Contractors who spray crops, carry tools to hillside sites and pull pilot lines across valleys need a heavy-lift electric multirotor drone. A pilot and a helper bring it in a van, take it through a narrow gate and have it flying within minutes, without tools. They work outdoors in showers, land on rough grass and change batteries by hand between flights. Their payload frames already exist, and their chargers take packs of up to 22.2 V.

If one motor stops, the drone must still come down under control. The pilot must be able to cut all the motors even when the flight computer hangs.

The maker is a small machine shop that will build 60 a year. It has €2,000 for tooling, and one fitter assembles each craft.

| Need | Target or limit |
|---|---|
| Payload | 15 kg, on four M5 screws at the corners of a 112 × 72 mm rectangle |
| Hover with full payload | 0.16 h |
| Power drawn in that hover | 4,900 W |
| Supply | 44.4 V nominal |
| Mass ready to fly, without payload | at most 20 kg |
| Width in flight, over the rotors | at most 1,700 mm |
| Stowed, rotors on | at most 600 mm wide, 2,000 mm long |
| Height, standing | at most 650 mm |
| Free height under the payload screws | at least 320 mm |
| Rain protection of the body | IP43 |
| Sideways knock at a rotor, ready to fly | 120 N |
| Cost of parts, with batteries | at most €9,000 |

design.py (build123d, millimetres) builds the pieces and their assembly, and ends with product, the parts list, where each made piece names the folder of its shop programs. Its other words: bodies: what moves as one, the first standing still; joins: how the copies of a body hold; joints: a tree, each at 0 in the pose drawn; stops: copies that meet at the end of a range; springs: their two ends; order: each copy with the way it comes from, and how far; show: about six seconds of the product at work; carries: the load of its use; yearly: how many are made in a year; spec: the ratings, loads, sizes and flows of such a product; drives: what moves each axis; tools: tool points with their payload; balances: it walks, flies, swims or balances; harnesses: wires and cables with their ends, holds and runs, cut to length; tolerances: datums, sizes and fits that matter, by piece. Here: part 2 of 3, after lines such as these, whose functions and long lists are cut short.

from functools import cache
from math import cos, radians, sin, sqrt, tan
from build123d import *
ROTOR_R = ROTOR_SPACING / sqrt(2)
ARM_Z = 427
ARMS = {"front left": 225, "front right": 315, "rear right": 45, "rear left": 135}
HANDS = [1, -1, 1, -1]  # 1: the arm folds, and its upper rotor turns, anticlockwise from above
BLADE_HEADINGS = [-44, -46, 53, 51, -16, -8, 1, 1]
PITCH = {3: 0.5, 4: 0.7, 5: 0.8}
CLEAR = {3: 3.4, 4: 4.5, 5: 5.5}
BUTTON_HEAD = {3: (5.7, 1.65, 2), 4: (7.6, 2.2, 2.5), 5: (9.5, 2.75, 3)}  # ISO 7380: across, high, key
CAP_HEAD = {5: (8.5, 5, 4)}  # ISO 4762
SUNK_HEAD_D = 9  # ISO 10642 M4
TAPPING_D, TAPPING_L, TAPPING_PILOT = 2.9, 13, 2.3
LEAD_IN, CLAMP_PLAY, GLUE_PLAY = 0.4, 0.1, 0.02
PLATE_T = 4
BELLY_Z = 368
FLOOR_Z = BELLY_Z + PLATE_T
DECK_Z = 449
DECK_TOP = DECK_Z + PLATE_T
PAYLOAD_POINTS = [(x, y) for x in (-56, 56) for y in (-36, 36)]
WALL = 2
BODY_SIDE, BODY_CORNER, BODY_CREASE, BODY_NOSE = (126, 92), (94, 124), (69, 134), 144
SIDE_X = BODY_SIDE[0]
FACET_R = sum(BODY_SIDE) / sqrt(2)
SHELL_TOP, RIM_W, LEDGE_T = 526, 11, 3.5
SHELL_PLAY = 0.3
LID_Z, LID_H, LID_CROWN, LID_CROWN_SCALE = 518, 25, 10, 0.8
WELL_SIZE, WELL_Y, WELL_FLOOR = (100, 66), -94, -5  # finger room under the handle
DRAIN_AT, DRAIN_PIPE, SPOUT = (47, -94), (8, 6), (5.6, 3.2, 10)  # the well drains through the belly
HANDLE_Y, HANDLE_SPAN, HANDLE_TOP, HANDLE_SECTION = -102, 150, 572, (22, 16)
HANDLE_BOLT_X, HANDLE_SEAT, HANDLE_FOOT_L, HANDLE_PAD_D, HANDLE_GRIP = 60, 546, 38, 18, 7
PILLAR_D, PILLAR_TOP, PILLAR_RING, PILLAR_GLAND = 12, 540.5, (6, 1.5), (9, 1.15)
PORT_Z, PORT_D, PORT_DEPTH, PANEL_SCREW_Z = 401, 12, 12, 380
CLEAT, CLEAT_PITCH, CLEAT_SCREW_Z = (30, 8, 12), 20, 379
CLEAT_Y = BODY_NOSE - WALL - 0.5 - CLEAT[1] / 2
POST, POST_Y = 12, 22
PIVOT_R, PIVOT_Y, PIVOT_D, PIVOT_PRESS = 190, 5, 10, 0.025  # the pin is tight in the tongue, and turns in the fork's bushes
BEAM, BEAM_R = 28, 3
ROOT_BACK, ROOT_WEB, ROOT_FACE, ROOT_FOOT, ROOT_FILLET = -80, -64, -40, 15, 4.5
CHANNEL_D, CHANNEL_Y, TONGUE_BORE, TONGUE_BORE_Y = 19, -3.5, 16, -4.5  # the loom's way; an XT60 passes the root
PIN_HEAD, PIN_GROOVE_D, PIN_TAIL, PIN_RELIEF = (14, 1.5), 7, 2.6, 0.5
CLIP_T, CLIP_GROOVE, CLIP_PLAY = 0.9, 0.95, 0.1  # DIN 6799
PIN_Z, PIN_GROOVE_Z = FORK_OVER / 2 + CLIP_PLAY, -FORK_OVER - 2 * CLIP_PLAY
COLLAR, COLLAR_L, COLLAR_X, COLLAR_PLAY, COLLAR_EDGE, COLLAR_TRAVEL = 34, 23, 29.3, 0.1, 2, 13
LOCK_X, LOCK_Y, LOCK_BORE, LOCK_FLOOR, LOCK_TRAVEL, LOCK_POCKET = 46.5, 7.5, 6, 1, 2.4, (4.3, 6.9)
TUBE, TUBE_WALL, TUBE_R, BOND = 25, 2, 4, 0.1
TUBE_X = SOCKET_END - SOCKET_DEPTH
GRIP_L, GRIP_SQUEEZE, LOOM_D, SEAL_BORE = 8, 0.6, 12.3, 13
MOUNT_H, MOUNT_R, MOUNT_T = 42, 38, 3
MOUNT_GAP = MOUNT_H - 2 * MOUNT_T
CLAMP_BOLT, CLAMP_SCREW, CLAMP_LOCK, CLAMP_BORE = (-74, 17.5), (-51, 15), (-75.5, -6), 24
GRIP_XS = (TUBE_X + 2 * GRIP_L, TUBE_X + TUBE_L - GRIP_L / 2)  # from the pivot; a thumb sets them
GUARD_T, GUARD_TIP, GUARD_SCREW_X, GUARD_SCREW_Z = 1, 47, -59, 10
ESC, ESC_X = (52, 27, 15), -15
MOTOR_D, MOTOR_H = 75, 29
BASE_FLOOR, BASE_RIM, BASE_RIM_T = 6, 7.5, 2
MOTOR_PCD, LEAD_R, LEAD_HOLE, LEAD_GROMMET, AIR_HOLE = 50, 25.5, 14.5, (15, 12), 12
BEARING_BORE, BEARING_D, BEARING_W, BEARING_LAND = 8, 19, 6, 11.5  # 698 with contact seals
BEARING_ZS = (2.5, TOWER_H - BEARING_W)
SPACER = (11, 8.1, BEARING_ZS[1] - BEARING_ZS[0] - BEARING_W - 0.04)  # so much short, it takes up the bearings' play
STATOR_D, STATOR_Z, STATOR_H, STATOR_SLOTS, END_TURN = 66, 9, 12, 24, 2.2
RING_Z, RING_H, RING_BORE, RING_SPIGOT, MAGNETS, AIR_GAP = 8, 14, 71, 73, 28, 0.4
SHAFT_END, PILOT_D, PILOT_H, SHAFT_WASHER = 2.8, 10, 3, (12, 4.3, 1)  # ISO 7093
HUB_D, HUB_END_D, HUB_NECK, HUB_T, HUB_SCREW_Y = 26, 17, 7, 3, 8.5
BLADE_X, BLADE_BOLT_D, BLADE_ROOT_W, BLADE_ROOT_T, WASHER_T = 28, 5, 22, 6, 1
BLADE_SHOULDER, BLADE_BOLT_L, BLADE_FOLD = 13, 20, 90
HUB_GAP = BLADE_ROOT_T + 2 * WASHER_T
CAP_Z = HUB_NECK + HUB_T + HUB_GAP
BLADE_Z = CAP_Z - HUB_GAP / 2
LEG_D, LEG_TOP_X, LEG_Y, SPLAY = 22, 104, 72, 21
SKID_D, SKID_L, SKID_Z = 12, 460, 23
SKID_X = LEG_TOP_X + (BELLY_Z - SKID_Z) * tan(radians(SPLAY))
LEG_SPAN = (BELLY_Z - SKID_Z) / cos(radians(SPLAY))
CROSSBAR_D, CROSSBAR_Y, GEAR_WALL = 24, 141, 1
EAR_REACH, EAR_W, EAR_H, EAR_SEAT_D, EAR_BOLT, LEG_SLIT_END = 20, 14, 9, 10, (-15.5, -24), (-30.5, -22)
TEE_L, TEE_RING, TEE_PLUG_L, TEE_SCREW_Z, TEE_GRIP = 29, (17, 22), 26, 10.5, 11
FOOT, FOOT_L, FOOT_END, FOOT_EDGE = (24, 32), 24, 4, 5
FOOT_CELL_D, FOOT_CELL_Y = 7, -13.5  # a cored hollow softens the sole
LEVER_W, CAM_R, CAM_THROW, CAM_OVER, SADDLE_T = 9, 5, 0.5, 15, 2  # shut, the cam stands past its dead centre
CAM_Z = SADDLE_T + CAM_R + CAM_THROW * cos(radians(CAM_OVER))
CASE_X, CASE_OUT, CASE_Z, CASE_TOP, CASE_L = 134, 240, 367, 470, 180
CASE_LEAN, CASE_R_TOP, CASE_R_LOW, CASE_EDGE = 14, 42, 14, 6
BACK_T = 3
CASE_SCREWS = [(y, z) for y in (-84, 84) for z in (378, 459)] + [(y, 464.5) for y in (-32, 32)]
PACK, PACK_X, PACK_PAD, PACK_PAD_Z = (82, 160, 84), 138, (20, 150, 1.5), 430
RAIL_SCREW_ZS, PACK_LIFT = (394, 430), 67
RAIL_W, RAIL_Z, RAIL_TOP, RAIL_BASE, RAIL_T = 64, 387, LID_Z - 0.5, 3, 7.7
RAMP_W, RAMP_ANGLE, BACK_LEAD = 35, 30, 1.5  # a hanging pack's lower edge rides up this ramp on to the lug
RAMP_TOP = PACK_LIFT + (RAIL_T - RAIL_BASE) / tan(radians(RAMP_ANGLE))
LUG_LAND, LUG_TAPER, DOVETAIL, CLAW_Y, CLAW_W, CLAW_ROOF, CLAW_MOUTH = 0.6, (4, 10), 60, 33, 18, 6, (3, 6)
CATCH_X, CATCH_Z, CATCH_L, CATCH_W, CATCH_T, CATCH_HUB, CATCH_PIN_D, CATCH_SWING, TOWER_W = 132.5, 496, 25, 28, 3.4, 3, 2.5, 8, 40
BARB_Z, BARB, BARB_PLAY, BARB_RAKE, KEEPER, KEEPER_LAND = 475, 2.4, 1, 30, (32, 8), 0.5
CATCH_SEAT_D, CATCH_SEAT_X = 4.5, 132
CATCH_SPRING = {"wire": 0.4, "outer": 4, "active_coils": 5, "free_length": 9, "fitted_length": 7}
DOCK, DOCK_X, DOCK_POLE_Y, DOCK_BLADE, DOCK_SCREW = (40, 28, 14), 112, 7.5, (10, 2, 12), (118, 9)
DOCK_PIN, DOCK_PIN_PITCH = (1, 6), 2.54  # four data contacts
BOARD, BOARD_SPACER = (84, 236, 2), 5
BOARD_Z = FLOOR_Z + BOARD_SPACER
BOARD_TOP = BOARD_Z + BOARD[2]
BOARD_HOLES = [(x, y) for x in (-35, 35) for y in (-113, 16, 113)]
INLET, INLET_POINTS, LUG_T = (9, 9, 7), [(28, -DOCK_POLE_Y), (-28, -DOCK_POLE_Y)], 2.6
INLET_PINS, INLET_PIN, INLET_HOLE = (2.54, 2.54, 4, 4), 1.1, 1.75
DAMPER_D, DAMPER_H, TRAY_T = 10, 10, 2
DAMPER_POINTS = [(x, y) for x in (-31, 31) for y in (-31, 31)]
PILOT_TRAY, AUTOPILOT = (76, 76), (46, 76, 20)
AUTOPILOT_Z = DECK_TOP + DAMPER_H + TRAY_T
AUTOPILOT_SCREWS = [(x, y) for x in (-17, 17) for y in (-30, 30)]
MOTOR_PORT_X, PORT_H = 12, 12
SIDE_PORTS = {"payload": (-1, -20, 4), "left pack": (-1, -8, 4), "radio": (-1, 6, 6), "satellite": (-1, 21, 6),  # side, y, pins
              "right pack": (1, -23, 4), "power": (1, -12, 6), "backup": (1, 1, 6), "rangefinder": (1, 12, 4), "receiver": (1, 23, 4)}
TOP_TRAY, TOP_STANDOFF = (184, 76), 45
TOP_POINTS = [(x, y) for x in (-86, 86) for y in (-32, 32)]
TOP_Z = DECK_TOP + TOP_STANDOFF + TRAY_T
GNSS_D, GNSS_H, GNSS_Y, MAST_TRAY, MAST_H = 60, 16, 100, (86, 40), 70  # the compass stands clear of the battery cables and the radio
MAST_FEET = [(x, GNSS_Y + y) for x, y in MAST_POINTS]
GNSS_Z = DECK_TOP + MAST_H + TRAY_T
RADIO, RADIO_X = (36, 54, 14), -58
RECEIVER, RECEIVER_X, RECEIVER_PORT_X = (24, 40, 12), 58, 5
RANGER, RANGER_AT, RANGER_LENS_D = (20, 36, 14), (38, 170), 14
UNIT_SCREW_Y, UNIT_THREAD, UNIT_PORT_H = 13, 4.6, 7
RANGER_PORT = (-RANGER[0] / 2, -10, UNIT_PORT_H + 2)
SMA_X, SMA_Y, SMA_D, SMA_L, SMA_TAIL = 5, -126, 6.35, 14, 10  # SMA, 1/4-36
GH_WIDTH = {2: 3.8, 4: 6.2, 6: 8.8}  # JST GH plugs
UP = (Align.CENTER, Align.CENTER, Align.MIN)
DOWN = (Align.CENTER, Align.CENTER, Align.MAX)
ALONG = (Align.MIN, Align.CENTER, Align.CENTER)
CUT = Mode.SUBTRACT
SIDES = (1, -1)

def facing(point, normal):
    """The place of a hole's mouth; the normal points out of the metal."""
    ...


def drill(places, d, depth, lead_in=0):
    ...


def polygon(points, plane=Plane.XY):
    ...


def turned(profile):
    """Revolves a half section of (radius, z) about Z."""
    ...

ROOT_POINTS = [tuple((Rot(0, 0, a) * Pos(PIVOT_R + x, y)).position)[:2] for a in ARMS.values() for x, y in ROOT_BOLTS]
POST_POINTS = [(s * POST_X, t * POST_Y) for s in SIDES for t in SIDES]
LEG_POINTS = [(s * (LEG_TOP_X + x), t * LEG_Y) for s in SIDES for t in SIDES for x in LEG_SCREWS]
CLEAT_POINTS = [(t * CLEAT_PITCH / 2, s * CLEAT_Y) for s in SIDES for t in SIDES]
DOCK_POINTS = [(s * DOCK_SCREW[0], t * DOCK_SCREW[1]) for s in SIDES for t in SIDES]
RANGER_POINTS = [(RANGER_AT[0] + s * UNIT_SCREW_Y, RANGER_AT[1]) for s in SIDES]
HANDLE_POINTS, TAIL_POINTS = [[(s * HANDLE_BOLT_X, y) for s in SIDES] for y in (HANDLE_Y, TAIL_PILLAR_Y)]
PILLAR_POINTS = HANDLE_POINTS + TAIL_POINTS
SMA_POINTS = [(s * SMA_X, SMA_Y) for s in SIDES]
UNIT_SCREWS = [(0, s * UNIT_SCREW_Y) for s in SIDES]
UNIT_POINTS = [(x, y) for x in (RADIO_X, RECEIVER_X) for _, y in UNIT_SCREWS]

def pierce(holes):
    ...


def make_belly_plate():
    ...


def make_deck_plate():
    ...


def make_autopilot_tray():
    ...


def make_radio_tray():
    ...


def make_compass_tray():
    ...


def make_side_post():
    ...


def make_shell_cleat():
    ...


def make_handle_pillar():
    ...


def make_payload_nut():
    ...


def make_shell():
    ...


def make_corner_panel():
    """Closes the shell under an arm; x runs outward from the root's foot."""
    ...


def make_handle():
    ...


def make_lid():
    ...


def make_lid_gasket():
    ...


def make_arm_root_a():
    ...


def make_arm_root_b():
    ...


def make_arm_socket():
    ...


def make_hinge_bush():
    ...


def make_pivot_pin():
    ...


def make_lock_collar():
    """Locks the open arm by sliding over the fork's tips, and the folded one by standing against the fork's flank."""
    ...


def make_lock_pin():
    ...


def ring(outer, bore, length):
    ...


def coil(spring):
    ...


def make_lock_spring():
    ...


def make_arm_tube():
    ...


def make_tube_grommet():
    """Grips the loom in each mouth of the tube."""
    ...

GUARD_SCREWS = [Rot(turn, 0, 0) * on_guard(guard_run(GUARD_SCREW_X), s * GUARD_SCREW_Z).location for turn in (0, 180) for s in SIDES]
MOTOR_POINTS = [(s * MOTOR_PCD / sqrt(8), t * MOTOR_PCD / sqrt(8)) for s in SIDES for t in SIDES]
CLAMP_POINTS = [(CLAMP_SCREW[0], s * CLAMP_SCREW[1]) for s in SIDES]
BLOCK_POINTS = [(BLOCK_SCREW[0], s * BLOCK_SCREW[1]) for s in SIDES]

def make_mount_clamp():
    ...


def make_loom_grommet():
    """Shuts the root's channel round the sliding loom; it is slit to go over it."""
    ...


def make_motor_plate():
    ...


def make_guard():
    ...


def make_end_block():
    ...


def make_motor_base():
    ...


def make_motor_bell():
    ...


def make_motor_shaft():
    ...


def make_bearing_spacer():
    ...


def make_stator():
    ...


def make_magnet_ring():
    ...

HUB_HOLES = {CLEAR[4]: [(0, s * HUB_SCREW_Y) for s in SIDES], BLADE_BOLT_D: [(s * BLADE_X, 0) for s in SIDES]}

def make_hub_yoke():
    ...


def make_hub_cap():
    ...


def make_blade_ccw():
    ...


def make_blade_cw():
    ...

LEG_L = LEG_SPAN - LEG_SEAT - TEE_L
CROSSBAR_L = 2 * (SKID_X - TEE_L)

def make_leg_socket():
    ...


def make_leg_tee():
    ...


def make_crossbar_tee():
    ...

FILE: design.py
def make_foot():
    """Its sole lies toward -y, and holds the tees 10 clear of the ground."""
    with BuildPart() as foot:
        with BuildSketch(), Locations((0, FOOT[1] / 2 - SKID_Z)):
            SlotOverall(FOOT[1], FOOT[0], rotation=90)
        extrude(amount=FOOT_L)
        fillet([e for f in foot.faces().filter_by(Axis.Z) for e in f.edges()], FOOT_EDGE)
        drill([(0, 0, FOOT_L)], SKID_D + BOND, FOOT_L - FOOT_END)
        drill([(0, FOOT_CELL_Y, FOOT_L)], FOOT_CELL_D, FOOT_L - FOOT_END)
    return foot.part


def cam_lever(middle, tip):
    """A quick-release lever over a rod along -Z; its handle bows through two points of (x, z)."""
    with BuildPart() as lever:
        with BuildSketch(Plane.XZ):
            with BuildLine(mode=Mode.PRIVATE):
                bow = ThreePointArc((2, CAM_Z + 1), middle, tip)
            SlotArc(bow, 3)
            with Locations((-CAM_THROW * sin(radians(CAM_OVER)), SADDLE_T + CAM_R)):
                Circle(CAM_R)
            with Locations((0, CAM_Z)):
                Circle(2.05, mode=CUT)
        extrude(amount=LEVER_W / 2, both=True)
        with Locations((2.2, 0, CAM_Z + 2.2)):
            Box(4 * CAM_R, 4.4, 4 * CAM_R, align=(Align.MAX, Align.CENTER, Align.MAX), mode=CUT)
    return lever.part


def cam_rod(length):
    with BuildPart() as rod:
        with Locations((0, 0, CAM_Z)):
            Cylinder(1.9, CAM_Z, align=DOWN)
            Cylinder(2, LEVER_W, rotation=(90, 0, 0))
        Cylinder(LEVER_W / 2, SADDLE_T, align=UP)
        Cylinder(2, length, align=DOWN)
    return rod.part


def make_thumb_nut():
    with BuildPart() as nut:
        turned([(2, 0), (4.5, 0), (4.8, 2), (4.8, 6), (3.5, 7), (2, 7)])
        with PolarLocations(5.2, 10):
            Hole(0.8)
    return nut.part


# Battery: x runs outward, z from the case's underside

def case_section(inset):
    width, height = CASE_OUT - CASE_X, CASE_TOP - CASE_Z
    with BuildSketch(Plane.XZ) as sketch:
        Polygon((-CASE_EDGE * 2, inset), (width - CASE_LEAN - inset, inset), (width - inset, height - inset), (-CASE_EDGE * 2, height - inset), align=None)
        fillet(sketch.vertices().sort_by(Axis.X)[-1], CASE_R_TOP - inset)
        fillet(sketch.vertices().group_by(Axis.Y)[0].sort_by(Axis.X)[-1], CASE_R_LOW - inset)
    return sketch.sketch


@cache
def case_body(inset):
    with BuildPart() as body:
        extrude(case_section(inset), CASE_L / 2 - inset, both=True)
        fillet([e for f in body.faces().filter_by(Axis.Y) for e in f.edges()], CASE_EDGE - inset)
    return body.part


def dock_notch():
    """Room for the frame's battery plug."""
    with Locations((DOCK_X + DOCK[0] + 0.5 - CASE_X, 0, FLOOR_Z + DOCK[2] + 0.3 - CASE_Z)):
        Box(DOCK[0], DOCK[1] + 1, 2 * DOCK[2], align=(Align.MAX, Align.CENTER, Align.MAX), mode=CUT)


def make_battery_case():
    mouths = [facing((BACK_T, y, z - CASE_Z), (-1, 0, 0)) for y, z in CASE_SCREWS]
    with BuildPart() as ribs:  # they cradle the pack
        with GridLocations(0, PACK[1] / 3, 1, 3), Locations((BACK_T, 0, WALL + PACK[2] / 2)):
            Box(CASE_OUT - CASE_X, WALL, CASE_L, align=ALONG)
        Box(2 * (PACK_X + PACK[0] - CASE_X), CASE_L, WALL + PACK[2] + 0.5, align=UP, mode=CUT)
        add(case_body(WALL / 2), mode=Mode.INTERSECT)
    with BuildPart() as case:
        add(case_body(0))
        add(case_body(WALL), mode=CUT)
        add(ribs.part)
        split(bisect_by=Plane.YZ.offset(BACK_T))
        with Locations(*[(BACK_T, y + y / abs(y) * 0.8, z - CASE_Z) for y, z in CASE_SCREWS]):
            Box(TAPPING_L + 3, 8.6, 8, align=ALONG)
        drill(mouths, TAPPING_PILOT, TAPPING_L)
        dock_notch()
    return case.part


def dovetail(z, play=0):
    """The section of a rail's lug; x runs from the shell."""
    neck = RAIL_W / 2 - (RAIL_T - RAIL_BASE - LUG_LAND) / tan(radians(DOVETAIL))
    side = [(RAIL_BASE, neck + play), (RAIL_T - LUG_LAND, RAIL_W / 2 + play), (RAIL_T + min(play, BACK_LEAD), RAIL_W / 2 + play)]
    return polygon([(x, -y) for x, y in side] + side[::-1], Plane.XY.offset(z))


CATCH_BACK = SIDE_X + RAIL_BASE + 0.4 - CATCH_X
CATCH_FRONT = CATCH_BACK + CATCH_T
CATCH_REST = -CATCH_HUB - SHELL_PLAY


def make_battery_back():
    reach, top = CASE_X - SIDE_X - RAIL_BASE - SHELL_PLAY, CASE_TOP - CASE_Z
    x, z, low = CATCH_X - CASE_X, CATCH_Z - CASE_Z, RAIL_Z - CASE_Z
    stop = [(x + CATCH_FRONT / cos(radians(CATCH_SWING)) + (z - v) * tan(radians(CATCH_SWING)), v) for v in (top, z + CATCH_REST)]
    with BuildPart() as back:
        add(case_body(0))
        Box(BACK_T, 2 * CASE_L, 2 * CASE_L, align=ALONG, mode=Mode.INTERSECT)
        with Locations(*[(0, s * CLAW_Y, low) for s in SIDES]):  # claws that slide down over the rail's lug
            Box(reach, CLAW_W, PACK_LIFT + CLAW_ROOF, align=(Align.MAX, Align.CENTER, Align.MIN))
        for u, v in ((0, 0), (-reach, low)):  # lead-ins on the lower edges
            extrude(polygon([(u, v), (u + BACK_LEAD, v), (u, v + 2 * BACK_LEAD)], Plane.XZ), CLAW_Y + CLAW_W / 2, both=True, mode=CUT)
        mouth, slide = [Pos(SIDE_X - CASE_X, 0) * dovetail(low + rise, play) for rise, play in ((0, CLAW_MOUTH[0]), (CLAW_MOUTH[1], SHELL_PLAY))]
        loft([mouth, slide], mode=CUT)
        extrude(slide, PACK_LIFT - CLAW_MOUTH[1], dir=(0, 0, 1), mode=CUT)
        tower = [(0, top - 8), (BACK_T, top - 8), (BACK_T, top + SHELL_PLAY), (11, top + SHELL_PLAY), (11, top + 2), (BACK_T, top + 12),
                 (BACK_T, z + 2), (BACK_T - 2, z + 4), (-reach, z + 4), (-reach, top)]
        extrude(polygon(tower, Plane.XZ), TOWER_W / 2, both=True)
        room = [(-reach, top), *stop, (BACK_T, z + CATCH_REST), (BACK_T, z + 4), (-reach, z + 4)]
        extrude(polygon(room, Plane.XZ), CATCH_W / 2 + SHELL_PLAY, both=True, mode=CUT)
        with Locations((x + CATCH_FRONT + BARB + SHELL_PLAY, 0, top)):  # the barb's way in
            Box(CATCH_L, CATCH_W + 2 * SHELL_PLAY, CATCH_L, align=(Align.MAX, Align.CENTER, Align.MIN), mode=CUT)
        drill([facing((x, TOWER_W / 2, z), (0, 1, 0))], CATCH_PIN_D, TOWER_W)
        drill([facing((CATCH_SEAT_X - CASE_X, 0, BARB_Z - CASE_Z), (-1, 0, 0))], CATCH_SEAT_D, CATCH_SPRING["fitted_length"])
        drill([facing((0, y, high - CASE_Z), (-1, 0, 0)) for y, high in CASE_SCREWS], CLEAR[3], BACK_T)
        dock_notch()
    return back.part


def make_battery_rail():
    """x runs from the shell, z from the rail's lower end. Its plate leads the barb up past the lid's skirt."""
    length, (narrow, run) = RAIL_TOP - RAIL_Z, LUG_TAPER
    with BuildPart() as rail:
        extrude(dovetail(0), PACK_LIFT, dir=(0, 0, 1))
        for s in SIDES:
            corner = [(s * RAIL_W / 2, PACK_LIFT - run), (s * RAIL_W / 2, PACK_LIFT), (s * (RAIL_W / 2 - narrow), PACK_LIFT)]
            extrude(polygon(corner, Plane.YZ), RAIL_T, both=True, mode=CUT)
        with BuildSketch(Plane.YZ) as nose:
            Rectangle(RAIL_W - 2 * narrow, PACK_LIFT, align=(Align.CENTER, Align.MIN))
            Rectangle(RAMP_W, RAMP_TOP, align=(Align.CENTER, Align.MIN))
            fillet(nose.vertices().group_by(Axis.Y)[1].sort_by(Axis.X)[1:3], 5.2)
        extrude(amount=RAIL_T)
        extrude(polygon([(RAIL_T, PACK_LIFT), (RAIL_T, RAMP_TOP), (RAIL_BASE, RAMP_TOP)], Plane.XZ), RAIL_W, both=True, mode=CUT)
        Box(RAIL_BASE, RAIL_W, length, align=(Align.MIN, Align.CENTER, Align.MIN))
        with BuildSketch(Plane.YZ.offset(RAIL_BASE - KEEPER_LAND)) as keeper, Locations((0, BARB_Z + BARB_PLAY - RAIL_Z)):
            RectangleRounded(*KEEPER, 1.8, align=(Align.CENTER, Align.MAX))
        extrude(amount=KEEPER_LAND, mode=CUT)
        flare = (RAIL_BASE - KEEPER_LAND) * tan(radians(BARB_RAKE))  # the barb hooks behind the window's edge
        with BuildSketch(Plane.YZ) as behind, Locations((0, BARB_Z + BARB_PLAY + flare - RAIL_Z)):
            RectangleRounded(*[size + 2 * flare for size in KEEPER], 1.8 + flare, align=(Align.CENTER, Align.MAX))
        loft([keeper.sketch, behind.sketch], mode=CUT)
        drill([facing((RAIL_T, s * POST_Y, z - RAIL_Z), (1, 0, 0)) for s in SIDES for z in RAIL_SCREW_ZS], CLEAR[4], RAIL_T, (SUNK_HEAD_D - CLEAR[4]) / 2)
    return rail.part


def make_battery_catch():
    """A rocker about Y on the battery's back: a finger that lifts the hook draws the barb out of the rail; a pull on the case draws it in."""
    ledge, finger, tip, heel = BARB_Z - CATCH_Z, CASE_X + BACK_T - CATCH_X, CATCH_BACK - BARB, SIDE_X + RAIL_BASE - KEEPER_LAND - CATCH_X
    point = ledge + (heel - tip) * tan(radians(BARB_RAKE))
    throat = ledge - (CATCH_BACK - heel) * tan(radians(BARB_RAKE))
    with BuildPart() as catch:
        with BuildSketch(Plane.XZ):
            with BuildLine():
                rocker = Polyline((CATCH_BACK, 2), (CATCH_BACK, throat), (tip, point), (tip, ledge), (CATCH_BACK, -CATCH_L), (CATCH_FRONT, -CATCH_L),
                                  (CATCH_FRONT, CATCH_REST), (finger, CATCH_REST), (finger, 3))
                inside = ThreePointArc(rocker @ 1, (12, 10), (21.3, 6))
                outside = ThreePointArc(rocker @ 0, (11.5, 14.5), (23.7, 8))
                ThreePointArc(inside @ 1, (23.5, 5.8), outside @ 1)
            make_face()
            Circle(CATCH_PIN_D / 2 + 0.12, mode=CUT)
        extrude(amount=CATCH_W / 2, both=True)
        drill([facing((CATCH_SEAT_X - CATCH_X, 0, ledge), (-1, 0, 0))], CATCH_SEAT_D, CATCH_T)
    return catch.part


def make_catch_spring():
    return coil(CATCH_SPRING)


def dock_blades(origin_x, origin_z, sides=SIDES):
    return Locations(*[(DOCK_X + DOCK[0] - 2 - DOCK_BLADE[0] / 2 - origin_x, s * DOCK_POLE_Y, FLOOR_Z + DOCK[2] - origin_z) for s in sides])


def make_battery_pack():
    with BuildPart() as pack:
        with Locations((PACK_X - CASE_X, 0, WALL)):
            Box(*PACK, align=(Align.MIN, Align.CENTER, Align.MIN))
        fillet(pack.edges().filter_by(Axis.Y), 6)
        dock_notch()
        with dock_blades(CASE_X, CASE_Z):
            Box(DOCK_BLADE[0] + 1, DOCK_BLADE[1] + 0.08, DOCK_BLADE[2] + 1, align=UP, mode=CUT)
        with dock_blades(CASE_X, CASE_Z, [0]), GridLocations(DOCK_PIN_PITCH, 0, 4, 1):
            Cylinder(DOCK_PIN[0] / 2 + 0.04, DOCK_PIN[1] + 1, align=UP, mode=CUT)
    return pack.part


def make_pack_pad():
    """Presses the pack against the case's ribs."""
    with BuildPart() as pad:
        Box(*PACK_PAD, align=UP)
    return pad.part


def make_battery_plug():
    with BuildPart() as plug:
        Box(*DOCK, align=(Align.MIN, Align.CENTER, Align.MIN))
        with dock_blades(DOCK_X, FLOOR_Z):
            Box(*DOCK_BLADE, align=UP)
        chamfer(plug.edges().group_by(Axis.Z)[-1], 0.6)
        with dock_blades(DOCK_X, FLOOR_Z, [0]), GridLocations(DOCK_PIN_PITCH, 0, 4, 1):
            Cylinder(DOCK_PIN[0] / 2, DOCK_PIN[1], align=UP)
        drill([facing((DOCK_SCREW[0] - DOCK_X, s * DOCK_SCREW[1], 0), (0, 0, -1)) for s in SIDES], 3, 7)
    return plug.part


# Electronics

def make_power_board():
    with BuildPart() as board:
        Box(*BOARD, align=UP)
        pierce({3.2: BOARD_HOLES})
        with Locations(*INLET_POINTS), GridLocations(*INLET_PINS):
            Hole(INLET_HOLE / 2)
    return board.part


def make_board_terminal():
    with BuildPart() as terminal:
        Box(*INLET, align=UP)
        with GridLocations(*INLET_PINS):
            Box(INLET_PIN, INLET_PIN, BOARD[2] + 1, align=DOWN)
        drill([(0, 0, INLET[2])], 5, INLET[2] - 1)
    return terminal.part


def gh_socket(point, out, pins):
    with Locations(Plane(point, x_dir=(0, 0, 1), z_dir=out).location):
        Box(4.6, GH_WIDTH[pins] + 0.4, 7, mode=CUT)


def unit(size, screws, sockets):
    """A cased unit with M3 feet and JST GH sockets."""
    with BuildPart() as case:
        Box(*size, align=UP)
        fillet(case.edges().filter_by(Axis.Z), 3)
        chamfer(case.edges().group_by(Axis.Z)[-1], 1)
        drill([facing((x, y, 0), (0, 0, -1)) for x, y in screws], 3, UNIT_THREAD)
        for socket in sockets:
            gh_socket(*socket)
    return case.part


def make_autopilot():
    ends = [((s * MOTOR_PORT_X, t * AUTOPILOT[1] / 2, PORT_H), (0, t, 0), 4) for s in SIDES for t in SIDES]
    sides = [((s * AUTOPILOT[0] / 2, y, PORT_H), (s, 0, 0), pins) for s, y, pins in SIDE_PORTS.values()]
    return unit(AUTOPILOT, AUTOPILOT_SCREWS, ends + sides)


def make_radio():
    return unit(RADIO, UNIT_SCREWS, [((0, RADIO[1] / 2, UNIT_PORT_H), (0, 1, 0), 6)])


def make_receiver():
    return unit(RECEIVER, UNIT_SCREWS, [((s * RECEIVER_PORT_X, RECEIVER[1] / 2, UNIT_PORT_H), (0, 1, 0), pins) for s, pins in zip(SIDES, (2, 4))])


def make_rangefinder():
    with BuildPart() as ranger:
        add(unit(RANGER, UNIT_SCREWS, [(RANGER_PORT, (-1, 0, 0), 4)]))
        Cylinder(RANGER_LENS_D / 2, PLATE_T, align=DOWN)
    return ranger.part


def make_satellite_receiver():
    with BuildPart() as puck:
        Cylinder(GNSS_D / 2, GNSS_H, align=UP)
        fillet(puck.edges().sort_by(Axis.Z)[-1], 5)
        drill([facing((x, y, 0), (0, 0, -1)) for x, y in UNIT_SCREWS], 3, UNIT_THREAD)
        gh_socket((0, -GNSS_D / 2, UNIT_PORT_H), (0, -1, 0), 6)
    return puck.part


def make_speed_controller():
    with BuildPart() as esc:
        Box(*ESC, align=DOWN)
        fillet(esc.edges().filter_by(Axis.Z), 2)
    return esc.part


def panel_fitting(head):
    """An M12 x 1 body behind the panel's face, with a head of (radius, z) in front of it."""
    with BuildPart() as fitting:
        turned([(0, -PORT_DEPTH), (PORT_D / 2, -PORT_DEPTH), (PORT_D / 2, 0), *head, (0, head[-1][1])])
    return fitting.part


def make_socket_cap():
    with BuildPart() as cap:
        Cylinder(9, 13, align=UP)
        fillet(cap.edges().sort_by(Axis.Z)[-1], 2.5)
        with PolarLocations(9.5, 12):
            Hole(1.1)
        drill([Rot(180, 0, 0)], PORT_D, 9)
        drill([(0, 0, 13)], 5, 1, LEAD_IN)
    return cap.part


def make_antenna_socket():
    with BuildPart() as socket:
        with BuildSketch():
            RegularPolygon(4, 6, major_radius=False, rotation=30)
        extrude(amount=2)
        Cylinder(2, SMA_TAIL, align=UP)
        Cylinder(SMA_D / 2, SMA_L, align=DOWN)
        drill([facing((0, 0, -SMA_L), (0, 0, -1))], 4.6, 2)
    return socket.part


# Standard parts

def key_socket(top, key, depth):
    with BuildSketch(Plane.XY.offset(top)) as sketch:
        RegularPolygon(key / 2, 6, major_radius=False)
    extrude(sketch.sketch, -depth, mode=CUT)


@cache
def button_screw(d, length):
    head, high, key = BUTTON_HEAD[d]
    with BuildPart() as screw:
        with BuildSketch(Plane.XZ):
            with BuildLine():
                side = Polyline((0.65 * key, high), (0, high), (0, -length), (d / 2, -length), (d / 2, 0), (head / 2, 0), (head / 2, 0.15 * high))
                RadiusArc(side @ 0, side @ 1, 0.6 * head)
            make_face()
        revolve()
        key_socket(high, key, 0.6 * high)
    return screw.part


def cap_screw(d, length):
    head, high, key = CAP_HEAD[d]
    with BuildPart() as screw:
        Cylinder(head / 2, high, align=UP)
        Cylinder(d / 2, length, align=DOWN)
        key_socket(high, key, high / 2)
    return screw.part


def sunk_screw(d, length):
    with BuildPart() as screw:
        turned([(0, 0), (0, -length), (d / 2, -length), (d / 2, (d - SUNK_HEAD_D) / 2), (SUNK_HEAD_D / 2, 0)])
        key_socket(0, 2.5, 1.8)
    return screw.part


def tapping_screw():
    with BuildPart() as screw:
        turned([(0, -TAPPING_L), (0.3, -TAPPING_L), (TAPPING_D / 2, 2.3 - TAPPING_L), (TAPPING_D / 2, 0), (2.75, 0), (2.75, 1.4), (1.8, 2.4), (0, 2.4)])
        key_socket(2.4, 2, 1.3)
    return screw.part


def make_blade_bolt():
    r = BLADE_BOLT_D / 2 - 0.02
    with BuildPart() as bolt:
        turned([(0, -BLADE_BOLT_L), (2, -BLADE_BOLT_L), (2, -BLADE_SHOULDER), (r, -BLADE_SHOULDER), (r, 0), (4.5, 0), (4.5, 1.8), (3.8, 2.5), (0, 2.5)])
        key_socket(2.5, 3, 2)
    return bolt.part


def hexagon(flats, bore, height, collar=0):
    """A nut or spacer; the collar is a locknut's."""
    with BuildPart() as nut:
        with BuildSketch():
            RegularPolygon(flats / 2, 6, major_radius=False)
        extrude(amount=height)
        if collar:
            Cylinder(flats / 2 - 0.3, height + collar, align=UP)
        Hole(bore / 2)
    return nut.part


def e_clip(groove, outside):
    with BuildPart() as clip:
        add(ring(outside, groove, CLIP_T))
        extrude(polygon([(0, -0.38 * groove), (outside, -0.6 * groove), (outside, 0.6 * groove), (0, 0.38 * groove)]), CLIP_T, mode=CUT)
    return clip.part


def dowel(d, length):
    with BuildPart() as pin:
        Cylinder(d / 2, length, align=UP)
        chamfer(pin.edges().filter_by(GeomType.CIRCLE), 0.3)
    return pin.part


# Places

FLIP = Rot(180, 0, 0)
OUTWARD = Rot(0, 90, 0)  # turns a screw's head toward +X
ROOTS = [Rot(0, 0, a) * Pos(PIVOT_R, 0, ARM_Z) for a in ARMS.values()]
HINGES = [p * Rot(90 - 90 * hand, 0, 0) for p, hand in zip(ROOTS, HANDS)]  # the same socket serves both hands, turned over
PIVOTS = [p * Pos(0, hand * PIVOT_Y) for p, hand in zip(ROOTS, HANDS)]
LOCKS = [p * Pos(LOCK_X, hand * LOCK_Y) * Rot(turn, 0, 0) for p, hand in zip(ROOTS, HANDS) for turn in (0, 180)]
LOCK_PINS = [p * Pos(0, 0, (BEAM + COLLAR_PLAY) / 2) for p in LOCKS]
LOCK_SPRINGS = [p * Pos(0, 0, LOCK_FLOOR) for p in LOCKS]
MOUNTS = [p * Pos(ROTOR_R - PIVOT_R, 0) for p in ROOTS]
CLAMPS = [p * Rot(90 + 90 * hand, 0, 0) for p, hand in zip(MOUNTS, HANDS)]
MOUNT_LOCKS = [p * Pos(*CLAMP_LOCK) * Rot(turn, 0, 0) * Pos(0, 0, MOUNT_GAP / 2) for p in CLAMPS for turn in (0, 180)]
MOUNT_LEVERS = [p * Plane((CLAMP_BOLT[0], -hand * CLAMP_BOLT[1], -MOUNT_GAP / 2), (0, hand, 0), (0, 0, -1)).location for p, hand in zip(MOUNTS, HANDS)]
GUARDS = [p * Rot(turn, 0, 0) for p in MOUNTS for turn in (0, 180)]
MOTORS = [p * Pos(0, 0, MOUNT_H / 2) for p in GUARDS]
ROTOR_ANGLES = [BLADE_HEADINGS[2 * k + i] - a for k, a in enumerate(ARMS.values()) for i in (0, 1)]  # from the arm, seen from above
ROTORS = [p * Rot(0, 0, SIDES[m % 2] * ROTOR_ANGLES[m]) for m, p in enumerate(MOTORS)]
SPINS = [hand * s for hand in HANDS for s in SIDES]
HUBS = [p * Pos(0, 0, MOTOR_H) for p in ROTORS]
BLADE_BOLTS = [p * Rot(0, 0, turn) * Pos(BLADE_X, 0) for p in HUBS for turn in (0, 180)]
BLADES = [p * Pos(0, 0, BLADE_Z) * Rot(180 * (b // 2 % 2), 0, 0) for b, p in enumerate(BLADE_BOLTS)]
HALVES = [Rot(0, 0, 0), Rot(0, 0, 180)]  # right and left
LEGS = [h * Pos(LEG_TOP_X, s * LEG_Y, BELLY_Z) * Rot(0, -SPLAY, 0) for h in HALVES for s in SIDES]
LEG_LEVERS = [p * Plane((EAR_BOLT[0], -EAR_W / 2, EAR_BOLT[1]), (1, 0, 0), (0, -1, 0)).location for p in LEGS]
LEG_TEES = [p * Pos(0, 0, -LEG_SPAN) for p in LEGS]
CROSSBAR_TEES = [h * Pos(SKID_X, s * CROSSBAR_Y, SKID_Z) * Rot(0, -90, 0) for h in HALVES for s in SIDES]
TEE_BOLTS = [p * Plane((0, 0, TEE_SCREW_Z), (0, 1, 0), (1, 0, 0)).location for p in LEG_TEES + CROSSBAR_TEES]
FEET = [h * Pos(SKID_X, s * (SKID_L / 2 + FOOT_END), SKID_Z) * Rot(0, 0, 90 - 90 * s) * Rot(90, 0, 0) for h in HALVES for s in SIDES]
CASES = [h * Pos(CASE_X, 0, CASE_Z) for h in HALVES]
CATCHES = [h * Pos(CATCH_X, 0, CATCH_Z) for h in HALVES]
CATCH_SPRINGS = [h * Pos(CATCH_SEAT_X, 0, BARB_Z) * OUTWARD for h in HALVES]
RANGER_PLACE = Pos(*RANGER_AT, FLOOR_Z) * Rot(0, 0, 90)
FACETS = [Rot(0, 0, a) * Pos(FACET_R, 0) for a in ARMS.values()]
PORTS = [p * Pos(0, 0, PORT_Z) * OUTWARD for p in FACETS]


def above(points, z):
    return [Pos(x, y, z) for x, y in points]


def below(points, z):
    return [Pos(x, y, z) * FLIP for x, y in points]


def copies(piece, places):
    return [place * piece for place in places]


if __name__ == "__main__":
    m3_nut, tapper, thumb_nut = hexagon(5.5, 3, 2.4, 1.6), tapping_screw(), make_thumb_nut()
    assembly = Compound(children=[
        Pos(0, 0, BELLY_Z) * make_belly_plate(),  # Belly plate-1
        Pos(0, 0, DECK_Z) * make_deck_plate(),  # Deck plate-1
        *copies(make_arm_root_a(), ROOTS[0::2]),  # Arm root A
        *copies(make_arm_root_b(), ROOTS[1::2]),  # Arm root B
        *copies(make_side_post(), above(POST_POINTS, FLOOR_Z)),  # Side post
        *copies(button_screw(4, 12), below(ROOT_POINTS + POST_POINTS, BELLY_Z)),  # Belly screw
        *copies(button_screw(4, 12), above(ROOT_POINTS + POST_POINTS, DECK_TOP)),  # Deck screw
        *copies(make_payload_nut(), above(PAYLOAD_POINTS, FLOOR_Z)),  # Payload nut
        *copies(make_shell_cleat(), [h * Pos(0, CLEAT_Y, FLOOR_Z) for h in HALVES]),  # Shell cleat
        *copies(button_screw(3, 10), below(CLEAT_POINTS + DOCK_POINTS, BELLY_Z)),  # Floor screw
        Pos(0, 0, FLOOR_Z) * make_shell(),  # Shell-1
        *copies(button_screw(3, 10), [h * facing((0, BODY_NOSE, CLEAT_SCREW_Z), (0, 1, 0)) for h in HALVES]),  # Shell screw
        *copies(make_corner_panel(), [p * Pos(ROOT_FACE, 0, FLOOR_Z - ARM_Z) for p in ROOTS]),  # Corner panel

        *copies(button_screw(4, 12), [p * Pos(0, 0, PANEL_SCREW_Z) * OUTWARD for p in FACETS]),  # Panel screw
        Pos(0, 0, SHELL_TOP) * make_lid_gasket(),  # Lid gasket-1
        Pos(0, 0, LID_Z) * make_lid(),  # Lid-1
        Pos(0, HANDLE_Y, HANDLE_SEAT) * make_handle(),  # Handle-1
        Pos(*DRAIN_AT, BELLY_Z) * ring(*DRAIN_PIPE, LID_Z + WELL_FLOOR - 2 * WALL - BELLY_Z),  # Drain pipe-1
        *copies(make_handle_pillar(), above(PILLAR_POINTS, DECK_TOP)),  # Handle pillar
        *copies(Torus(sum(PILLAR_RING) / 2, PILLAR_RING[1] / 2), above(PILLAR_POINTS, PILLAR_TOP - PILLAR_GLAND[1] / 2)),  # Pillar seal
        *copies(button_screw(5, 12), below(PILLAR_POINTS, DECK_Z)),  # Pillar screw
        *copies(button_screw(5, 20), above(HANDLE_POINTS, HANDLE_SEAT + HANDLE_GRIP)),  # Handle screw
        *copies(button_screw(5, 12), above(TAIL_POINTS, HANDLE_SEAT)),  # Lid screw
        *copies(make_arm_socket(), HINGES),  # Arm socket
        *copies(make_hinge_bush(), [p * Rot(turn, 0, 0) * Pos(0, 0, BEAM / 2) for p in PIVOTS for turn in (0, 180)]),  # Hinge bush
        *copies(make_pivot_pin(), [p * Pos(0, 0, PIN_Z) for p in PIVOTS]),  # Pivot pin
        *copies(e_clip(PIN_GROOVE_D, 14), [p * Pos(0, 0, PIN_Z + PIN_GROOVE_Z - CLIP_T) for p in PIVOTS]),  # Pivot clip
        *copies(make_lock_collar(), [p * Pos(COLLAR_X, 0) for p in HINGES]),  # Lock collar
        *copies(make_lock_pin(), LOCK_PINS),  # Lock pin
        *copies(make_lock_spring(), LOCK_SPRINGS),  # Lock spring
        *copies(make_arm_tube(), [p * Pos(TUBE_X, 0) * FLIP for p in HINGES]),  # Arm tube
        *copies(make_tube_grommet(), [p * Pos(x - GRIP_L / 2, 0) * OUTWARD for p in ROOTS for x in GRIP_XS]),  # Tube grommet
        *copies(make_mount_clamp(), CLAMPS),  # Mount clamp
        *copies(button_screw(4, 8), MOUNT_LOCKS),  # Mount lock screw
        *copies(make_loom_grommet(), [p * Pos(ROOT_BACK, CHANNEL_Y) * OUTWARD for p in HINGES]),  # Loom grommet
        *copies(cam_lever((16, 8.5), (32, 6)), MOUNT_LEVERS),  # Mount lever
        *copies(cam_rod(MOUNT_GAP + 8), MOUNT_LEVERS),  # Mount lever rod
        *copies(thumb_nut, [p * Pos(0, 0, -MOUNT_GAP) * FLIP for p in MOUNT_LEVERS]),  # Thumb nut
        *copies(make_motor_plate(), [p * Pos(0, 0, -MOUNT_T) for p in MOTORS]),  # Motor plate
        *copies(button_screw(4, 10), [p * q for p in MOTORS for q in above(CLAMP_POINTS, 0)]),  # Plate screw
        *copies(make_end_block(), MOUNTS),  # End block
        *copies(tapper, [p * q for p in MOTORS for q in above(BLOCK_POINTS, 0)]),  # Block screw
        *copies(make_guard(), GUARDS),  # Guard
        *copies(button_screw(3, 8), [p * q * Pos(0, 0, GUARD_T) for p in MOUNTS for q in GUARD_SCREWS]),  # Guard screw
        *copies(make_speed_controller(), [p * Pos(ESC_X, 0, -MOUNT_T) for p in MOTORS]),  # Speed controller
        *copies(make_motor_base(), MOTORS),  # Motor base
        *copies(ring(*LEAD_GROMMET, MOUNT_T + BASE_FLOOR), [p * Pos(LEAD_R, 0, -MOUNT_T) for p in MOTORS]),  # Lead grommet
        *copies(button_screw(4, 8), [p * q for p in MOTORS for q in below(MOTOR_POINTS, -MOUNT_T)]),  # Motor screw
        *copies(make_stator(), [p * Pos(0, 0, STATOR_Z) for p in MOTORS]),  # Stator
        *copies(ring(BEARING_D, BEARING_LAND + 0.6, BEARING_W), [p * Pos(0, 0, z) for p in MOTORS for z in BEARING_ZS]),  # Bearing outer ring
        *copies(ring(BEARING_LAND, BEARING_BORE, BEARING_W), [p * Pos(0, 0, z) for p in MOTORS for z in BEARING_ZS]),  # Bearing inner ring
        *copies(make_motor_bell(), ROTORS),  # Motor bell
        *copies(make_magnet_ring(), [p * Pos(0, 0, RING_Z) for p in ROTORS]),  # Magnet ring
        *copies(make_motor_shaft(), ROTORS),  # Motor shaft
        *copies(make_bearing_spacer(), [p * Pos(0, 0, BEARING_ZS[1] - SPACER[2]) for p in MOTORS]),  # Bearing spacer
        *copies(ring(*SHAFT_WASHER), [p * Pos(0, 0, BEARING_ZS[0]) * FLIP for p in MOTORS]),  # Shaft washer
        *copies(button_screw(4, 10), [p * Pos(0, 0, BEARING_ZS[0] - SHAFT_WASHER[2]) * FLIP for p in MOTORS]),  # Shaft screw
        *copies(make_hub_yoke(), HUBS),  # Hub yoke
        *copies(make_hub_cap(), [p * Pos(0, 0, CAP_Z) for p in HUBS]),  # Hub cap
        *copies(button_screw(4, 30), [p * q for p in HUBS for q in above(HUB_HOLES[CLEAR[4]], CAP_Z + HUB_T)]),  # Hub screw
        *copies(make_blade_ccw(), [p for b, p in enumerate(BLADES) if SPINS[b // 2] > 0]),  # Blade CCW
        *copies(make_blade_cw(), [p for b, p in enumerate(BLADES) if SPINS[b // 2] < 0]),  # Blade CW
        *copies(make_blade_bolt(), [p * Pos(0, 0, CAP_Z + HUB_T) for p in BLADE_BOLTS]),  # Blade bolt
        *copies(ring(10, 5.3, WASHER_T), [p * Pos(0, 0, z) for p in BLADE_BOLTS for z in (CAP_Z - HUB_GAP, CAP_Z - WASHER_T)]),  # Blade washer
        *copies(hexagon(7, 4, 3.2, 1.8), [p * Pos(0, 0, HUB_NECK) * FLIP for p in BLADE_BOLTS]),  # Blade nut
        *copies(make_leg_socket(), LEGS),  # Leg socket
        *copies(cap_screw(5, 12), above(LEG_POINTS, FLOOR_Z)),  # Leg screw
        *copies(cam_lever((15.5, 8.2), (26, 3.2)), LEG_LEVERS),  # Leg lever
        *copies(cam_rod(EAR_W + 8), LEG_LEVERS),  # Leg lever rod
        *copies(thumb_nut, [p * Pos(0, 0, -EAR_W) * FLIP for p in LEG_LEVERS]),  # Thumb nut
        *copies(ring(LEG_D, LEG_D - 2 * GEAR_WALL, LEG_L), [p * Pos(0, 0, TEE_L) for p in LEG_TEES]),  # Leg
        *copies(make_leg_tee(), LEG_TEES),  # Leg tee
        *copies(make_crossbar_tee(), CROSSBAR_TEES),  # Crossbar tee
        *copies(button_screw(3, 16), [p * Pos(0, 0, TEE_GRIP / 2) for p in TEE_BOLTS]),  # Tee screw
        *copies(m3_nut, [p * FLIP * Pos(0, 0, TEE_GRIP / 2) for p in TEE_BOLTS]),  # Tee nut
        *copies(ring(SKID_D, SKID_D - 4 * GEAR_WALL, SKID_L), [h * Pos(SKID_X, SKID_L / 2, SKID_Z) * Rot(90, 0, 0) for h in HALVES]),  # Skid
        *copies(ring(CROSSBAR_D, CROSSBAR_D - 2 * GEAR_WALL, CROSSBAR_L), [p * Pos(0, 0, TEE_L) for p in CROSSBAR_TEES[:2]]),  # Crossbar
        *copies(make_foot(), FEET),  # Foot
        *copies(make_battery_rail(), [h * Pos(SIDE_X, 0, RAIL_Z) for h in HALVES]),  # Battery rail
        *copies(sunk_screw(4, 20), [h * Pos(SIDE_X + RAIL_T, s * POST_Y, z) * OUTWARD for h in HALVES for s in SIDES for z in RAIL_SCREW_ZS]),  # Rail screw
        *copies(make_battery_catch(), CATCHES),  # Battery catch
        *copies(dowel(CATCH_PIN_D, TOWER_W), [p * Pos(0, TOWER_W / 2) * Rot(90, 0, 0) for p in CATCHES]),  # Catch pin
        *copies(make_catch_spring(), CATCH_SPRINGS),  # Catch spring
        *copies(make_battery_case(), CASES),  # Battery case
        *copies(make_battery_back(), CASES),  # Battery back
        *copies(tapper, [h * facing((CASE_X, y, z), (-1, 0, 0)) for h in HALVES for y, z in CASE_SCREWS]),  # Case screw
        *copies(make_battery_pack(), CASES),  # Battery pack
        *copies(make_pack_pad(), [h * Pos(CASE_X + BACK_T, 0, PACK_PAD_Z) * OUTWARD for h in HALVES]),  # Pack pad
        *copies(make_battery_plug(), [h * Pos(DOCK_X, 0, FLOOR_Z) for h in HALVES]),  # Battery plug
        Pos(0, 0, BOARD_Z) * make_power_board(),  # Power board-1
        *copies(make_board_terminal(), above(INLET_POINTS, BOARD_TOP)),  # Board terminal
        *copies(button_screw(5, 8), above(INLET_POINTS, BOARD_TOP + INLET[2] + LUG_T)),  # Terminal screw
        *copies(ring(6, 3.2, BOARD_SPACER), above(BOARD_HOLES, FLOOR_Z)),  # Board spacer
        *copies(button_screw(3, 16), below(BOARD_HOLES, BELLY_Z)),  # Board screw
        *copies(m3_nut, above(BOARD_HOLES, BOARD_TOP)),  # Board nut
        *copies(ring(DAMPER_D, 3, DAMPER_H), above(DAMPER_POINTS, DECK_TOP)),  # Damper
        *copies(hexagon(5.5, 3, TOP_STANDOFF), above(TOP_POINTS, DECK_TOP)),  # Tray standoff
        *copies(hexagon(5.5, 3, MAST_H), above(MAST_FEET, DECK_TOP)),  # Compass standoff
        *copies(button_screw(3, 8), below(DAMPER_POINTS + TOP_POINTS + MAST_FEET, DECK_Z)),  # Standoff screw
        Pos(0, 0, AUTOPILOT_Z - TRAY_T) * make_autopilot_tray(),  # Autopilot tray-1
        Pos(0, 0, TOP_Z - TRAY_T) * make_radio_tray(),  # Radio tray-1
        Pos(0, GNSS_Y, GNSS_Z - TRAY_T) * make_compass_tray(),  # Compass tray-1
        *copies(button_screw(3, 6), above(DAMPER_POINTS, AUTOPILOT_Z) + above(TOP_POINTS, TOP_Z) + above(MAST_FEET, GNSS_Z)),  # Tray screw
        *copies(button_screw(3, 6), below(AUTOPILOT_SCREWS, AUTOPILOT_Z - TRAY_T) + below(UNIT_POINTS, TOP_Z - TRAY_T)),  # Unit screw
        *copies(button_screw(3, 6), [Pos(0, GNSS_Y) * p for p in below(UNIT_SCREWS, GNSS_Z - TRAY_T)]),  # Unit screw
        Pos(0, 0, AUTOPILOT_Z) * make_autopilot(),  # Autopilot-1
        Pos(0, GNSS_Y, GNSS_Z) * make_satellite_receiver(),  # Satellite receiver-1
        Pos(RADIO_X, 0, TOP_Z) * make_radio(),  # Data radio-1
        Pos(RECEIVER_X, 0, TOP_Z) * make_receiver(),  # Control receiver-1
        RANGER_PLACE * make_rangefinder(),  # Rangefinder-1
        *copies(button_screw(3, 8), below(RANGER_POINTS, BELLY_Z)),  # Rangefinder screw
        *copies(make_antenna_socket(), above(SMA_POINTS, FLOOR_Z)),  # Antenna socket
        *copies(hexagon(8, SMA_D, 2), [p * Rot(0, 0, 30) for p in below(SMA_POINTS, BELLY_Z)]),  # Antenna nut
        PORTS[0] * panel_fitting([(8, 0), (8, 3), (PORT_D / 2, 3), (PORT_D / 2, 11)]),  # Payload socket-1
        PORTS[0] * Pos(0, 0, 3) * make_socket_cap(),  # Socket cap-1
        PORTS[1] * panel_fitting([(7.5, 0), (7, 1.5), (4.5, 1.5), (4.5, 2.5)]),  # Arming button-1
        *copies(panel_fitting([(8, 0), (8, 4), (6.5, 5.5)]), PORTS[2:]),  # Breather
        *copies(hexagon(15, PORT_D, 3), [p * Pos(0, 0, -WALL) * FLIP for p in PORTS]),  # Panel nut
    ])


# The product

def some(name, k, n=1):
    """The k-th lot of n copies."""
    return [f"{name}-{k * n + i + 1}" for i in range(n)]


def one(name, k=0):
    return f"{name}-{k + 1}"


def at(place, x=0, y=0, z=0):
    return [round(v, 3) for v in (place * Pos(x, y, z)).position]


def way(place, x=0, y=0, z=0):
    return [round(v, 6) for v in (place * Pos(x, y, z)).position - place.position]


def put(names, direction, travel=40):
    return {"put": [names] if isinstance(names, str) else names, "from": direction, "travel": travel}


def blade_name(b):
    spin = SPINS[b // 2]
    return one("Blade CCW" if spin > 0 else "Blade CW", 2 * SPINS[:b // 2].count(spin) + b % 2)


def threads(d, pitch, spans, male=False):
    return [{"male": male, "d": d, "pitch": pitch, "from": list(a), "to": list(b)} for a, b in spans]


def feet(points, depth):
    return threads(3, PITCH[3], [((x, y, 0), (x, y, depth)) for x, y in points])


def axial(d, pitch, *spans, male=False):
    return threads(d, pitch, [((0, 0, a), (0, 0, b)) for a, b in spans], male)


TOP, BOTTOM = [0, 0, 1], [0, 0, -1]
ARM_NAMES = list(ARMS)
ROTOR_NAMES = [f"{arm} {level} rotor" for arm in ARMS for level in ("upper", "lower")]
PIN_NAMES = [f"{arm} {level} lock pin" for arm in ARMS for level in ("upper", "lower")]
LEG_NAMES = ["rear right", "front right", "front left", "rear left"]
HALF_NAMES = ["right", "left"]
ANODISED, BLACK, CARBON, RED = "black anodised", "#1b1b1e plastic", "#383836 plastic", "#d8402c anodised"
AL6061, AL7075 = "aluminium 6061-T6", "aluminium 7075-T6"
LAMINATE = "phenolic laminate"
MADE = [
    ("carbon fibre", CARBON, ["Belly plate", "Deck plate"]),
    (LAMINATE, BLACK, ["Autopilot tray", "Radio tray", "Compass tray"]),
    (AL7075, ANODISED, ["Arm root A", "Arm root B", "Arm socket", "Lock collar", "Mount clamp", "Hub yoke", "Leg socket"]),
    (AL6061, ANODISED, ["Side post", "Shell cleat", "Handle pillar", "Payload nut", "Motor plate", "Hub cap", "Battery rail"]),
    (AL7075, "aluminium", ["Motor base", "Motor bell"]),
    ("aluminium 5052-H32", "#6f6e78 anodised", ["Guard"]),
    ("stainless steel 420", "stainless steel", ["Motor shaft"]),
    ("stainless steel 420", "blackened steel", ["Pivot pin"]),
    ("stainless steel 303", "stainless steel", ["Lock pin", "Bearing spacer"]),
    ("stainless steel 304", "stainless steel", ["Lock spring", "Catch spring"]),
    ("phosphor bronze", "bronze", ["Hinge bush"]),
    ("PA12", BLACK, ["Shell", "Corner panel", "Lid", "Handle", "End block", "Leg tee", "Crossbar tee", "Battery case", "Battery back", "Battery catch"]),
    ("foam", "black rubber", ["Lid gasket", "Pack pad"]),
    ("rubber EPDM", "black rubber", ["Tube grommet", "Loom grommet"]),
    ("rubber EPDM", "#f04a22 plastic", ["Foot"]),
    ("FR4", "#15181a plastic", ["Power board"]),
]
STANDARD = {
    "ISO7380 M3x6": ["Tray screw", "Unit screw"], "ISO7380 M3x8": ["Guard screw", "Standoff screw", "Rangefinder screw"],
    "ISO7380 M3x10": ["Floor screw", "Shell screw"], "ISO7380 M3x16": ["Tee screw", "Board screw"],
    "ISO7380 M4x8": ["Motor screw", "Mount lock screw"], "ISO7380 M4x10": ["Plate screw", "Shaft screw"], "ISO7380 M4x12": ["Belly screw", "Deck screw", "Panel screw"],
    "ISO7380 M4x30": ["Hub screw"], "ISO7380 M5x8": ["Terminal screw"], "ISO7380 M5x12": ["Pillar screw", "Lid screw"], "ISO7380 M5x20": ["Handle screw"], "ISO4762 M5x12": ["Leg screw"],
    "ISO10642 M4x20": ["Rail screw"], "TAPPING 2.9x13": ["Block screw", "Case screw"], "ISO10511 M3": ["Tee nut", "Board nut"],
    "ISO10511 M4": ["Blade nut"], "NYLON M5": ["Blade washer"], "ORING 6x1.5": ["Pillar seal"], "DIN6799 7": ["Pivot clip"],
    "BEARING 698": ["Bearing outer ring", "Bearing inner ring"],
}
MOTOR_KIT = "frameless outrunner motor 6612, 24N28P, 135 rpm/V, 12S, 1500 W"
PORT_THREAD = axial(PORT_D, 1, (0, -PORT_DEPTH), male=True)

pieces = {name: {"folder": name.lower().replace(" ", "_"), "material": material, "finish": finish} for material, finish, names in MADE for name in names}
# Screws are A2 stainless, and get medium thread locker where they have no locknut and go into metal.
pieces |= {name: {"bought": size} for size, names in STANDARD.items() for name in names}
for name in pieces:
    if name.endswith("screw"):
        pieces[name] |= {"material": "stainless steel", "finish": "blackened steel"}
for name in ("Panel screw", "Hub screw", "Block screw", "Mount lock screw"):
    pieces[name]["finish"] = "stainless steel"
pieces |= {
    "Stator": {"bought": MOTOR_KIT, "material": "copper", "finish": "copper", "grams": 235},
    "Magnet ring": {"bought": MOTOR_KIT, "material": "steel", "finish": "black paint", "grams": 77},
    "Blade CCW": {"bought": "folding propeller blade 25 x 8.1 inch, CCW", "material": "carbon fibre", "finish": "#262628 plastic", "grams": 42},
    "Blade CW": {"bought": "folding propeller blade 25 x 8.1 inch, CW", "material": "carbon fibre", "finish": "#262628 plastic", "grams": 42},
    # The blade bolts come with the blades; the packs and their plugs are built to order for the cases.
    "Blade bolt": {"bought": "low-head shoulder screw 5 x 13, M4", "material": "stainless steel", "finish": "stainless steel", "grams": 3.8,
                   "threads": axial(4, PITCH[4], (-BLADE_SHOULDER, -BLADE_BOLT_L), male=True)},
    "Arm tube": {"bought": "woven carbon fibre square tube 25 x 25 x 2, cut to length and cross-drilled", "material": "carbon fibre", "finish": CARBON, "grams": 84},
    "Leg": {"bought": "woven carbon fibre tube 22 x 1, cut to length", "material": "carbon fibre", "finish": CARBON, "grams": 33},
    "Crossbar": {"bought": "woven carbon fibre tube 24 x 1, cut to length", "material": "carbon fibre", "finish": CARBON, "grams": 46},
    "Skid": {"bought": "woven carbon fibre tube 12 x 2, cut to length", "material": "carbon fibre", "finish": CARBON, "grams": 45},
    "Drain pipe": {"bought": "nylon tube 8 x 6, cut to length", "material": "PA6", "finish": BLACK, "grams": 3.5},
    "Shaft washer": {"bought": "large washer ISO 7093, 4.3 x 12 x 1", "material": "stainless steel", "finish": "stainless steel", "grams": 0.8},
    "Catch pin": {"bought": "coiled spring pin 2.5 x 40", "material": "stainless steel", "finish": "stainless steel", "grams": 0.8},
    "Lead grommet": {"bought": "silicone tube 15 x 12, cut to 9", "material": "silicone", "finish": "black rubber", "grams": 0.4},
    "Mount lever": {"bought": "quick-release cam lever M4 x 44", "material": "aluminium", "finish": RED, "grams": 3},
    "Mount lever rod": {"bought": "quick-release cam lever M4 x 44", "material": "stainless steel", "finish": "stainless steel", "grams": 6,
                        "threads": axial(4, PITCH[4], (4 - MOUNT_GAP, -MOUNT_GAP - 8), male=True)},
    "Leg lever": {"bought": "quick-release cam lever M4 x 22", "material": "aluminium", "finish": RED, "grams": 3},
    "Leg lever rod": {"bought": "quick-release cam lever M4 x 22", "material": "stainless steel", "finish": "stainless steel", "grams": 4,
                      "threads": axial(4, PITCH[4], (4 - EAR_W, -EAR_W - 8), male=True)},
    "Thumb nut": {"bought": "knurled locknut M4 with nylon insert, 10 across", "material": "aluminium", "finish": ANODISED, "grams": 1, "threads": axial(4, PITCH[4], (0, 7))},
    "Speed controller": {"bought": "brushless speed controller 12S 60 V 80 A, opto-isolated input, potted to IP67, cooled through its base, with supply and signal leads and phase pads", "material": "aluminium", "finish": "#b3261e paint", "grams": 55},
    "Battery pack": {"bought": "lithium polymer battery 6S 22.2 V 22 Ah with protection, balancer, thermistor, isolated CAN gauge and blade socket", "material": "plastic", "finish": "#2c4f8f plastic", "grams": 2500},
    "Battery plug": {"bought": "anti-spark blade battery connector, 2 poles and 4 data contacts, 60 V 150 A, 300 A peak", "material": "plastic", "finish": BLACK, "grams": 45,
                     "threads": feet([(DOCK_SCREW[0] - DOCK_X, s * DOCK_SCREW[1]) for s in SIDES], 7)},
    "Board terminal": {"bought": "solder-in board terminal M5, 16 pins, 160 A", "material": "brass", "finish": "nickel", "grams": 4, "threads": axial(5, PITCH[5], (INLET[2], 1))},
    "Board spacer": {"bought": "nylon spacer 6 x 3.2 x 5", "material": "PA6", "finish": "white plastic", "grams": 0.2},
    "Damper": {"bought": "silicone vibration damper 10 x 10, M3 female both ends", "material": "silicone", "finish": "#3d7fd0 plastic", "grams": 2,
               "threads": axial(3, PITCH[3], (0, 4.6), (DAMPER_H, DAMPER_H - 4.6))},
    "Tray standoff": {"bought": "hexagon standoff M3 x 45, female both ends", "material": "aluminium", "finish": ANODISED, "grams": 2.5,
                      "threads": axial(3, PITCH[3], (0, 8), (TOP_STANDOFF, TOP_STANDOFF - 8))},
    "Compass standoff": {"bought": "hexagon standoff M3 x 70, female both ends", "material": "aluminium", "finish": ANODISED, "grams": 4,
                         "threads": axial(3, PITCH[3], (0, 8), (MAST_H, MAST_H - 8))},
    "Autopilot": {"bought": "flight controller with three inertial units, barometer and two ORed supply inputs, 5 V 2.5 W", "material": "aluminium", "finish": "#e07020 paint", "grams": 75, "threads": feet(AUTOPILOT_SCREWS, UNIT_THREAD)},
    "Satellite receiver": {"bought": "RTK satellite receiver with compass, 5 V 0.7 W", "material": "plastic", "finish": "white plastic", "grams": 45, "threads": feet(UNIT_SCREWS, UNIT_THREAD)},
    "Data radio": {"bought": "868 MHz telemetry radio with an aerial port, 5 V 1 W", "material": "aluminium", "finish": "aluminium", "grams": 35, "threads": feet(UNIT_SCREWS, UNIT_THREAD)},
    "Control receiver": {"bought": "2.4 GHz control receiver with an aerial port, a built-in second aerial and a switched kill output, 5 V 0.5 W", "material": "plastic", "finish": "dark grey plastic", "grams": 14, "threads": feet(UNIT_SCREWS, UNIT_THREAD)},
    "Rangefinder": {"bought": "laser rangefinder 40 m, 5 V 0.5 W", "material": "plastic", "finish": BLACK, "grams": 14, "threads": feet(UNIT_SCREWS, UNIT_THREAD)},
    # The two aerials are screwed on before a flight
    "Antenna socket": {"bought": "SMA bulkhead socket", "material": "brass", "finish": "brass", "grams": 4, "threads": axial(SMA_D, 0.706, (0, -SMA_L), male=True)},
    "Antenna nut": {"bought": "SMA panel nut 1/4-36", "material": "brass", "finish": "brass", "grams": 0.4, "threads": axial(SMA_D, 0.706, (0, 2))},
    "Payload socket": {"bought": "sealed panel socket, 4 poles, 12 mm, 60 V 4 A", "material": "plastic", "finish": BLACK, "grams": 7, "threads": PORT_THREAD + axial(PORT_D, 1, (3, 11), male=True)},
    "Socket cap": {"bought": "screw cap for a 12 mm panel socket", "material": "plastic", "finish": "#3f74e0 plastic", "grams": 2, "threads": axial(PORT_D, 1, (0, 9))},
    "Arming button": {"bought": "sealed latching push button with LED ring, 12 mm, 24 V 0.2 A", "material": "aluminium", "finish": ANODISED, "grams": 6, "threads": PORT_THREAD},
    "Breather": {"bought": "membrane vent plug M12 x 1", "material": "plastic", "finish": BLACK, "grams": 3, "threads": PORT_THREAD},
    "Panel nut": {"bought": "panel nut M12 x 1", "material": "brass", "finish": "nickel", "grams": 2, "threads": axial(PORT_D, 1, (0, 3))},
}

bodies, joints, stops, springs, drives, order = {"frame": ["Belly plate-1"]}, [], [], [], [], []
joins = [[nut, "Belly plate-1", "glue"] for nut in some("Payload nut", 0, 4)] + [["Lid gasket-1", "Shell-1", "glue"], ["Drain pipe-1", "Belly plate-1", "glue"]]
joins += [[terminal, "Power board-1", "solder"] for terminal in some("Board terminal", 0, 2)]


def joint(name, kind, on, parts, place, axis, **more):
    """A body and the joint of the same name that moves it."""
    bodies[name] = parts
    joints.append({"name": name, "type": kind, "on": on, "moves": name, "at": at(place), "axis": way(place, *axis), **more})


# Before an arm folds, its propellers are turned along it and its collar is drawn back.
# At the stop the collar slides home again, and its pins keep the arm folded.
PARKED = {name: -SPINS[m] * ((ROTOR_ANGLES[m] + 90) % 180 - 90) for m, name in enumerate(ROTOR_NAMES)}
ON_ARM = {"Arm socket": 1, "Pivot pin": 1, "Pivot clip": 1, "Lock spring": 2, "Arm tube": 1, "Tube grommet": 2, "Mount clamp": 1, "Mount lock screw": 2, "Mount lever rod": 1, "Thumb nut": 1,
          "Motor plate": 2, "Plate screw": 4, "End block": 1, "Block screw": 4, "Guard": 2, "Guard screw": 4, "Speed controller": 2,
          "Motor base": 2, "Lead grommet": 2, "Motor screw": 8, "Stator": 2, "Bearing outer ring": 4}
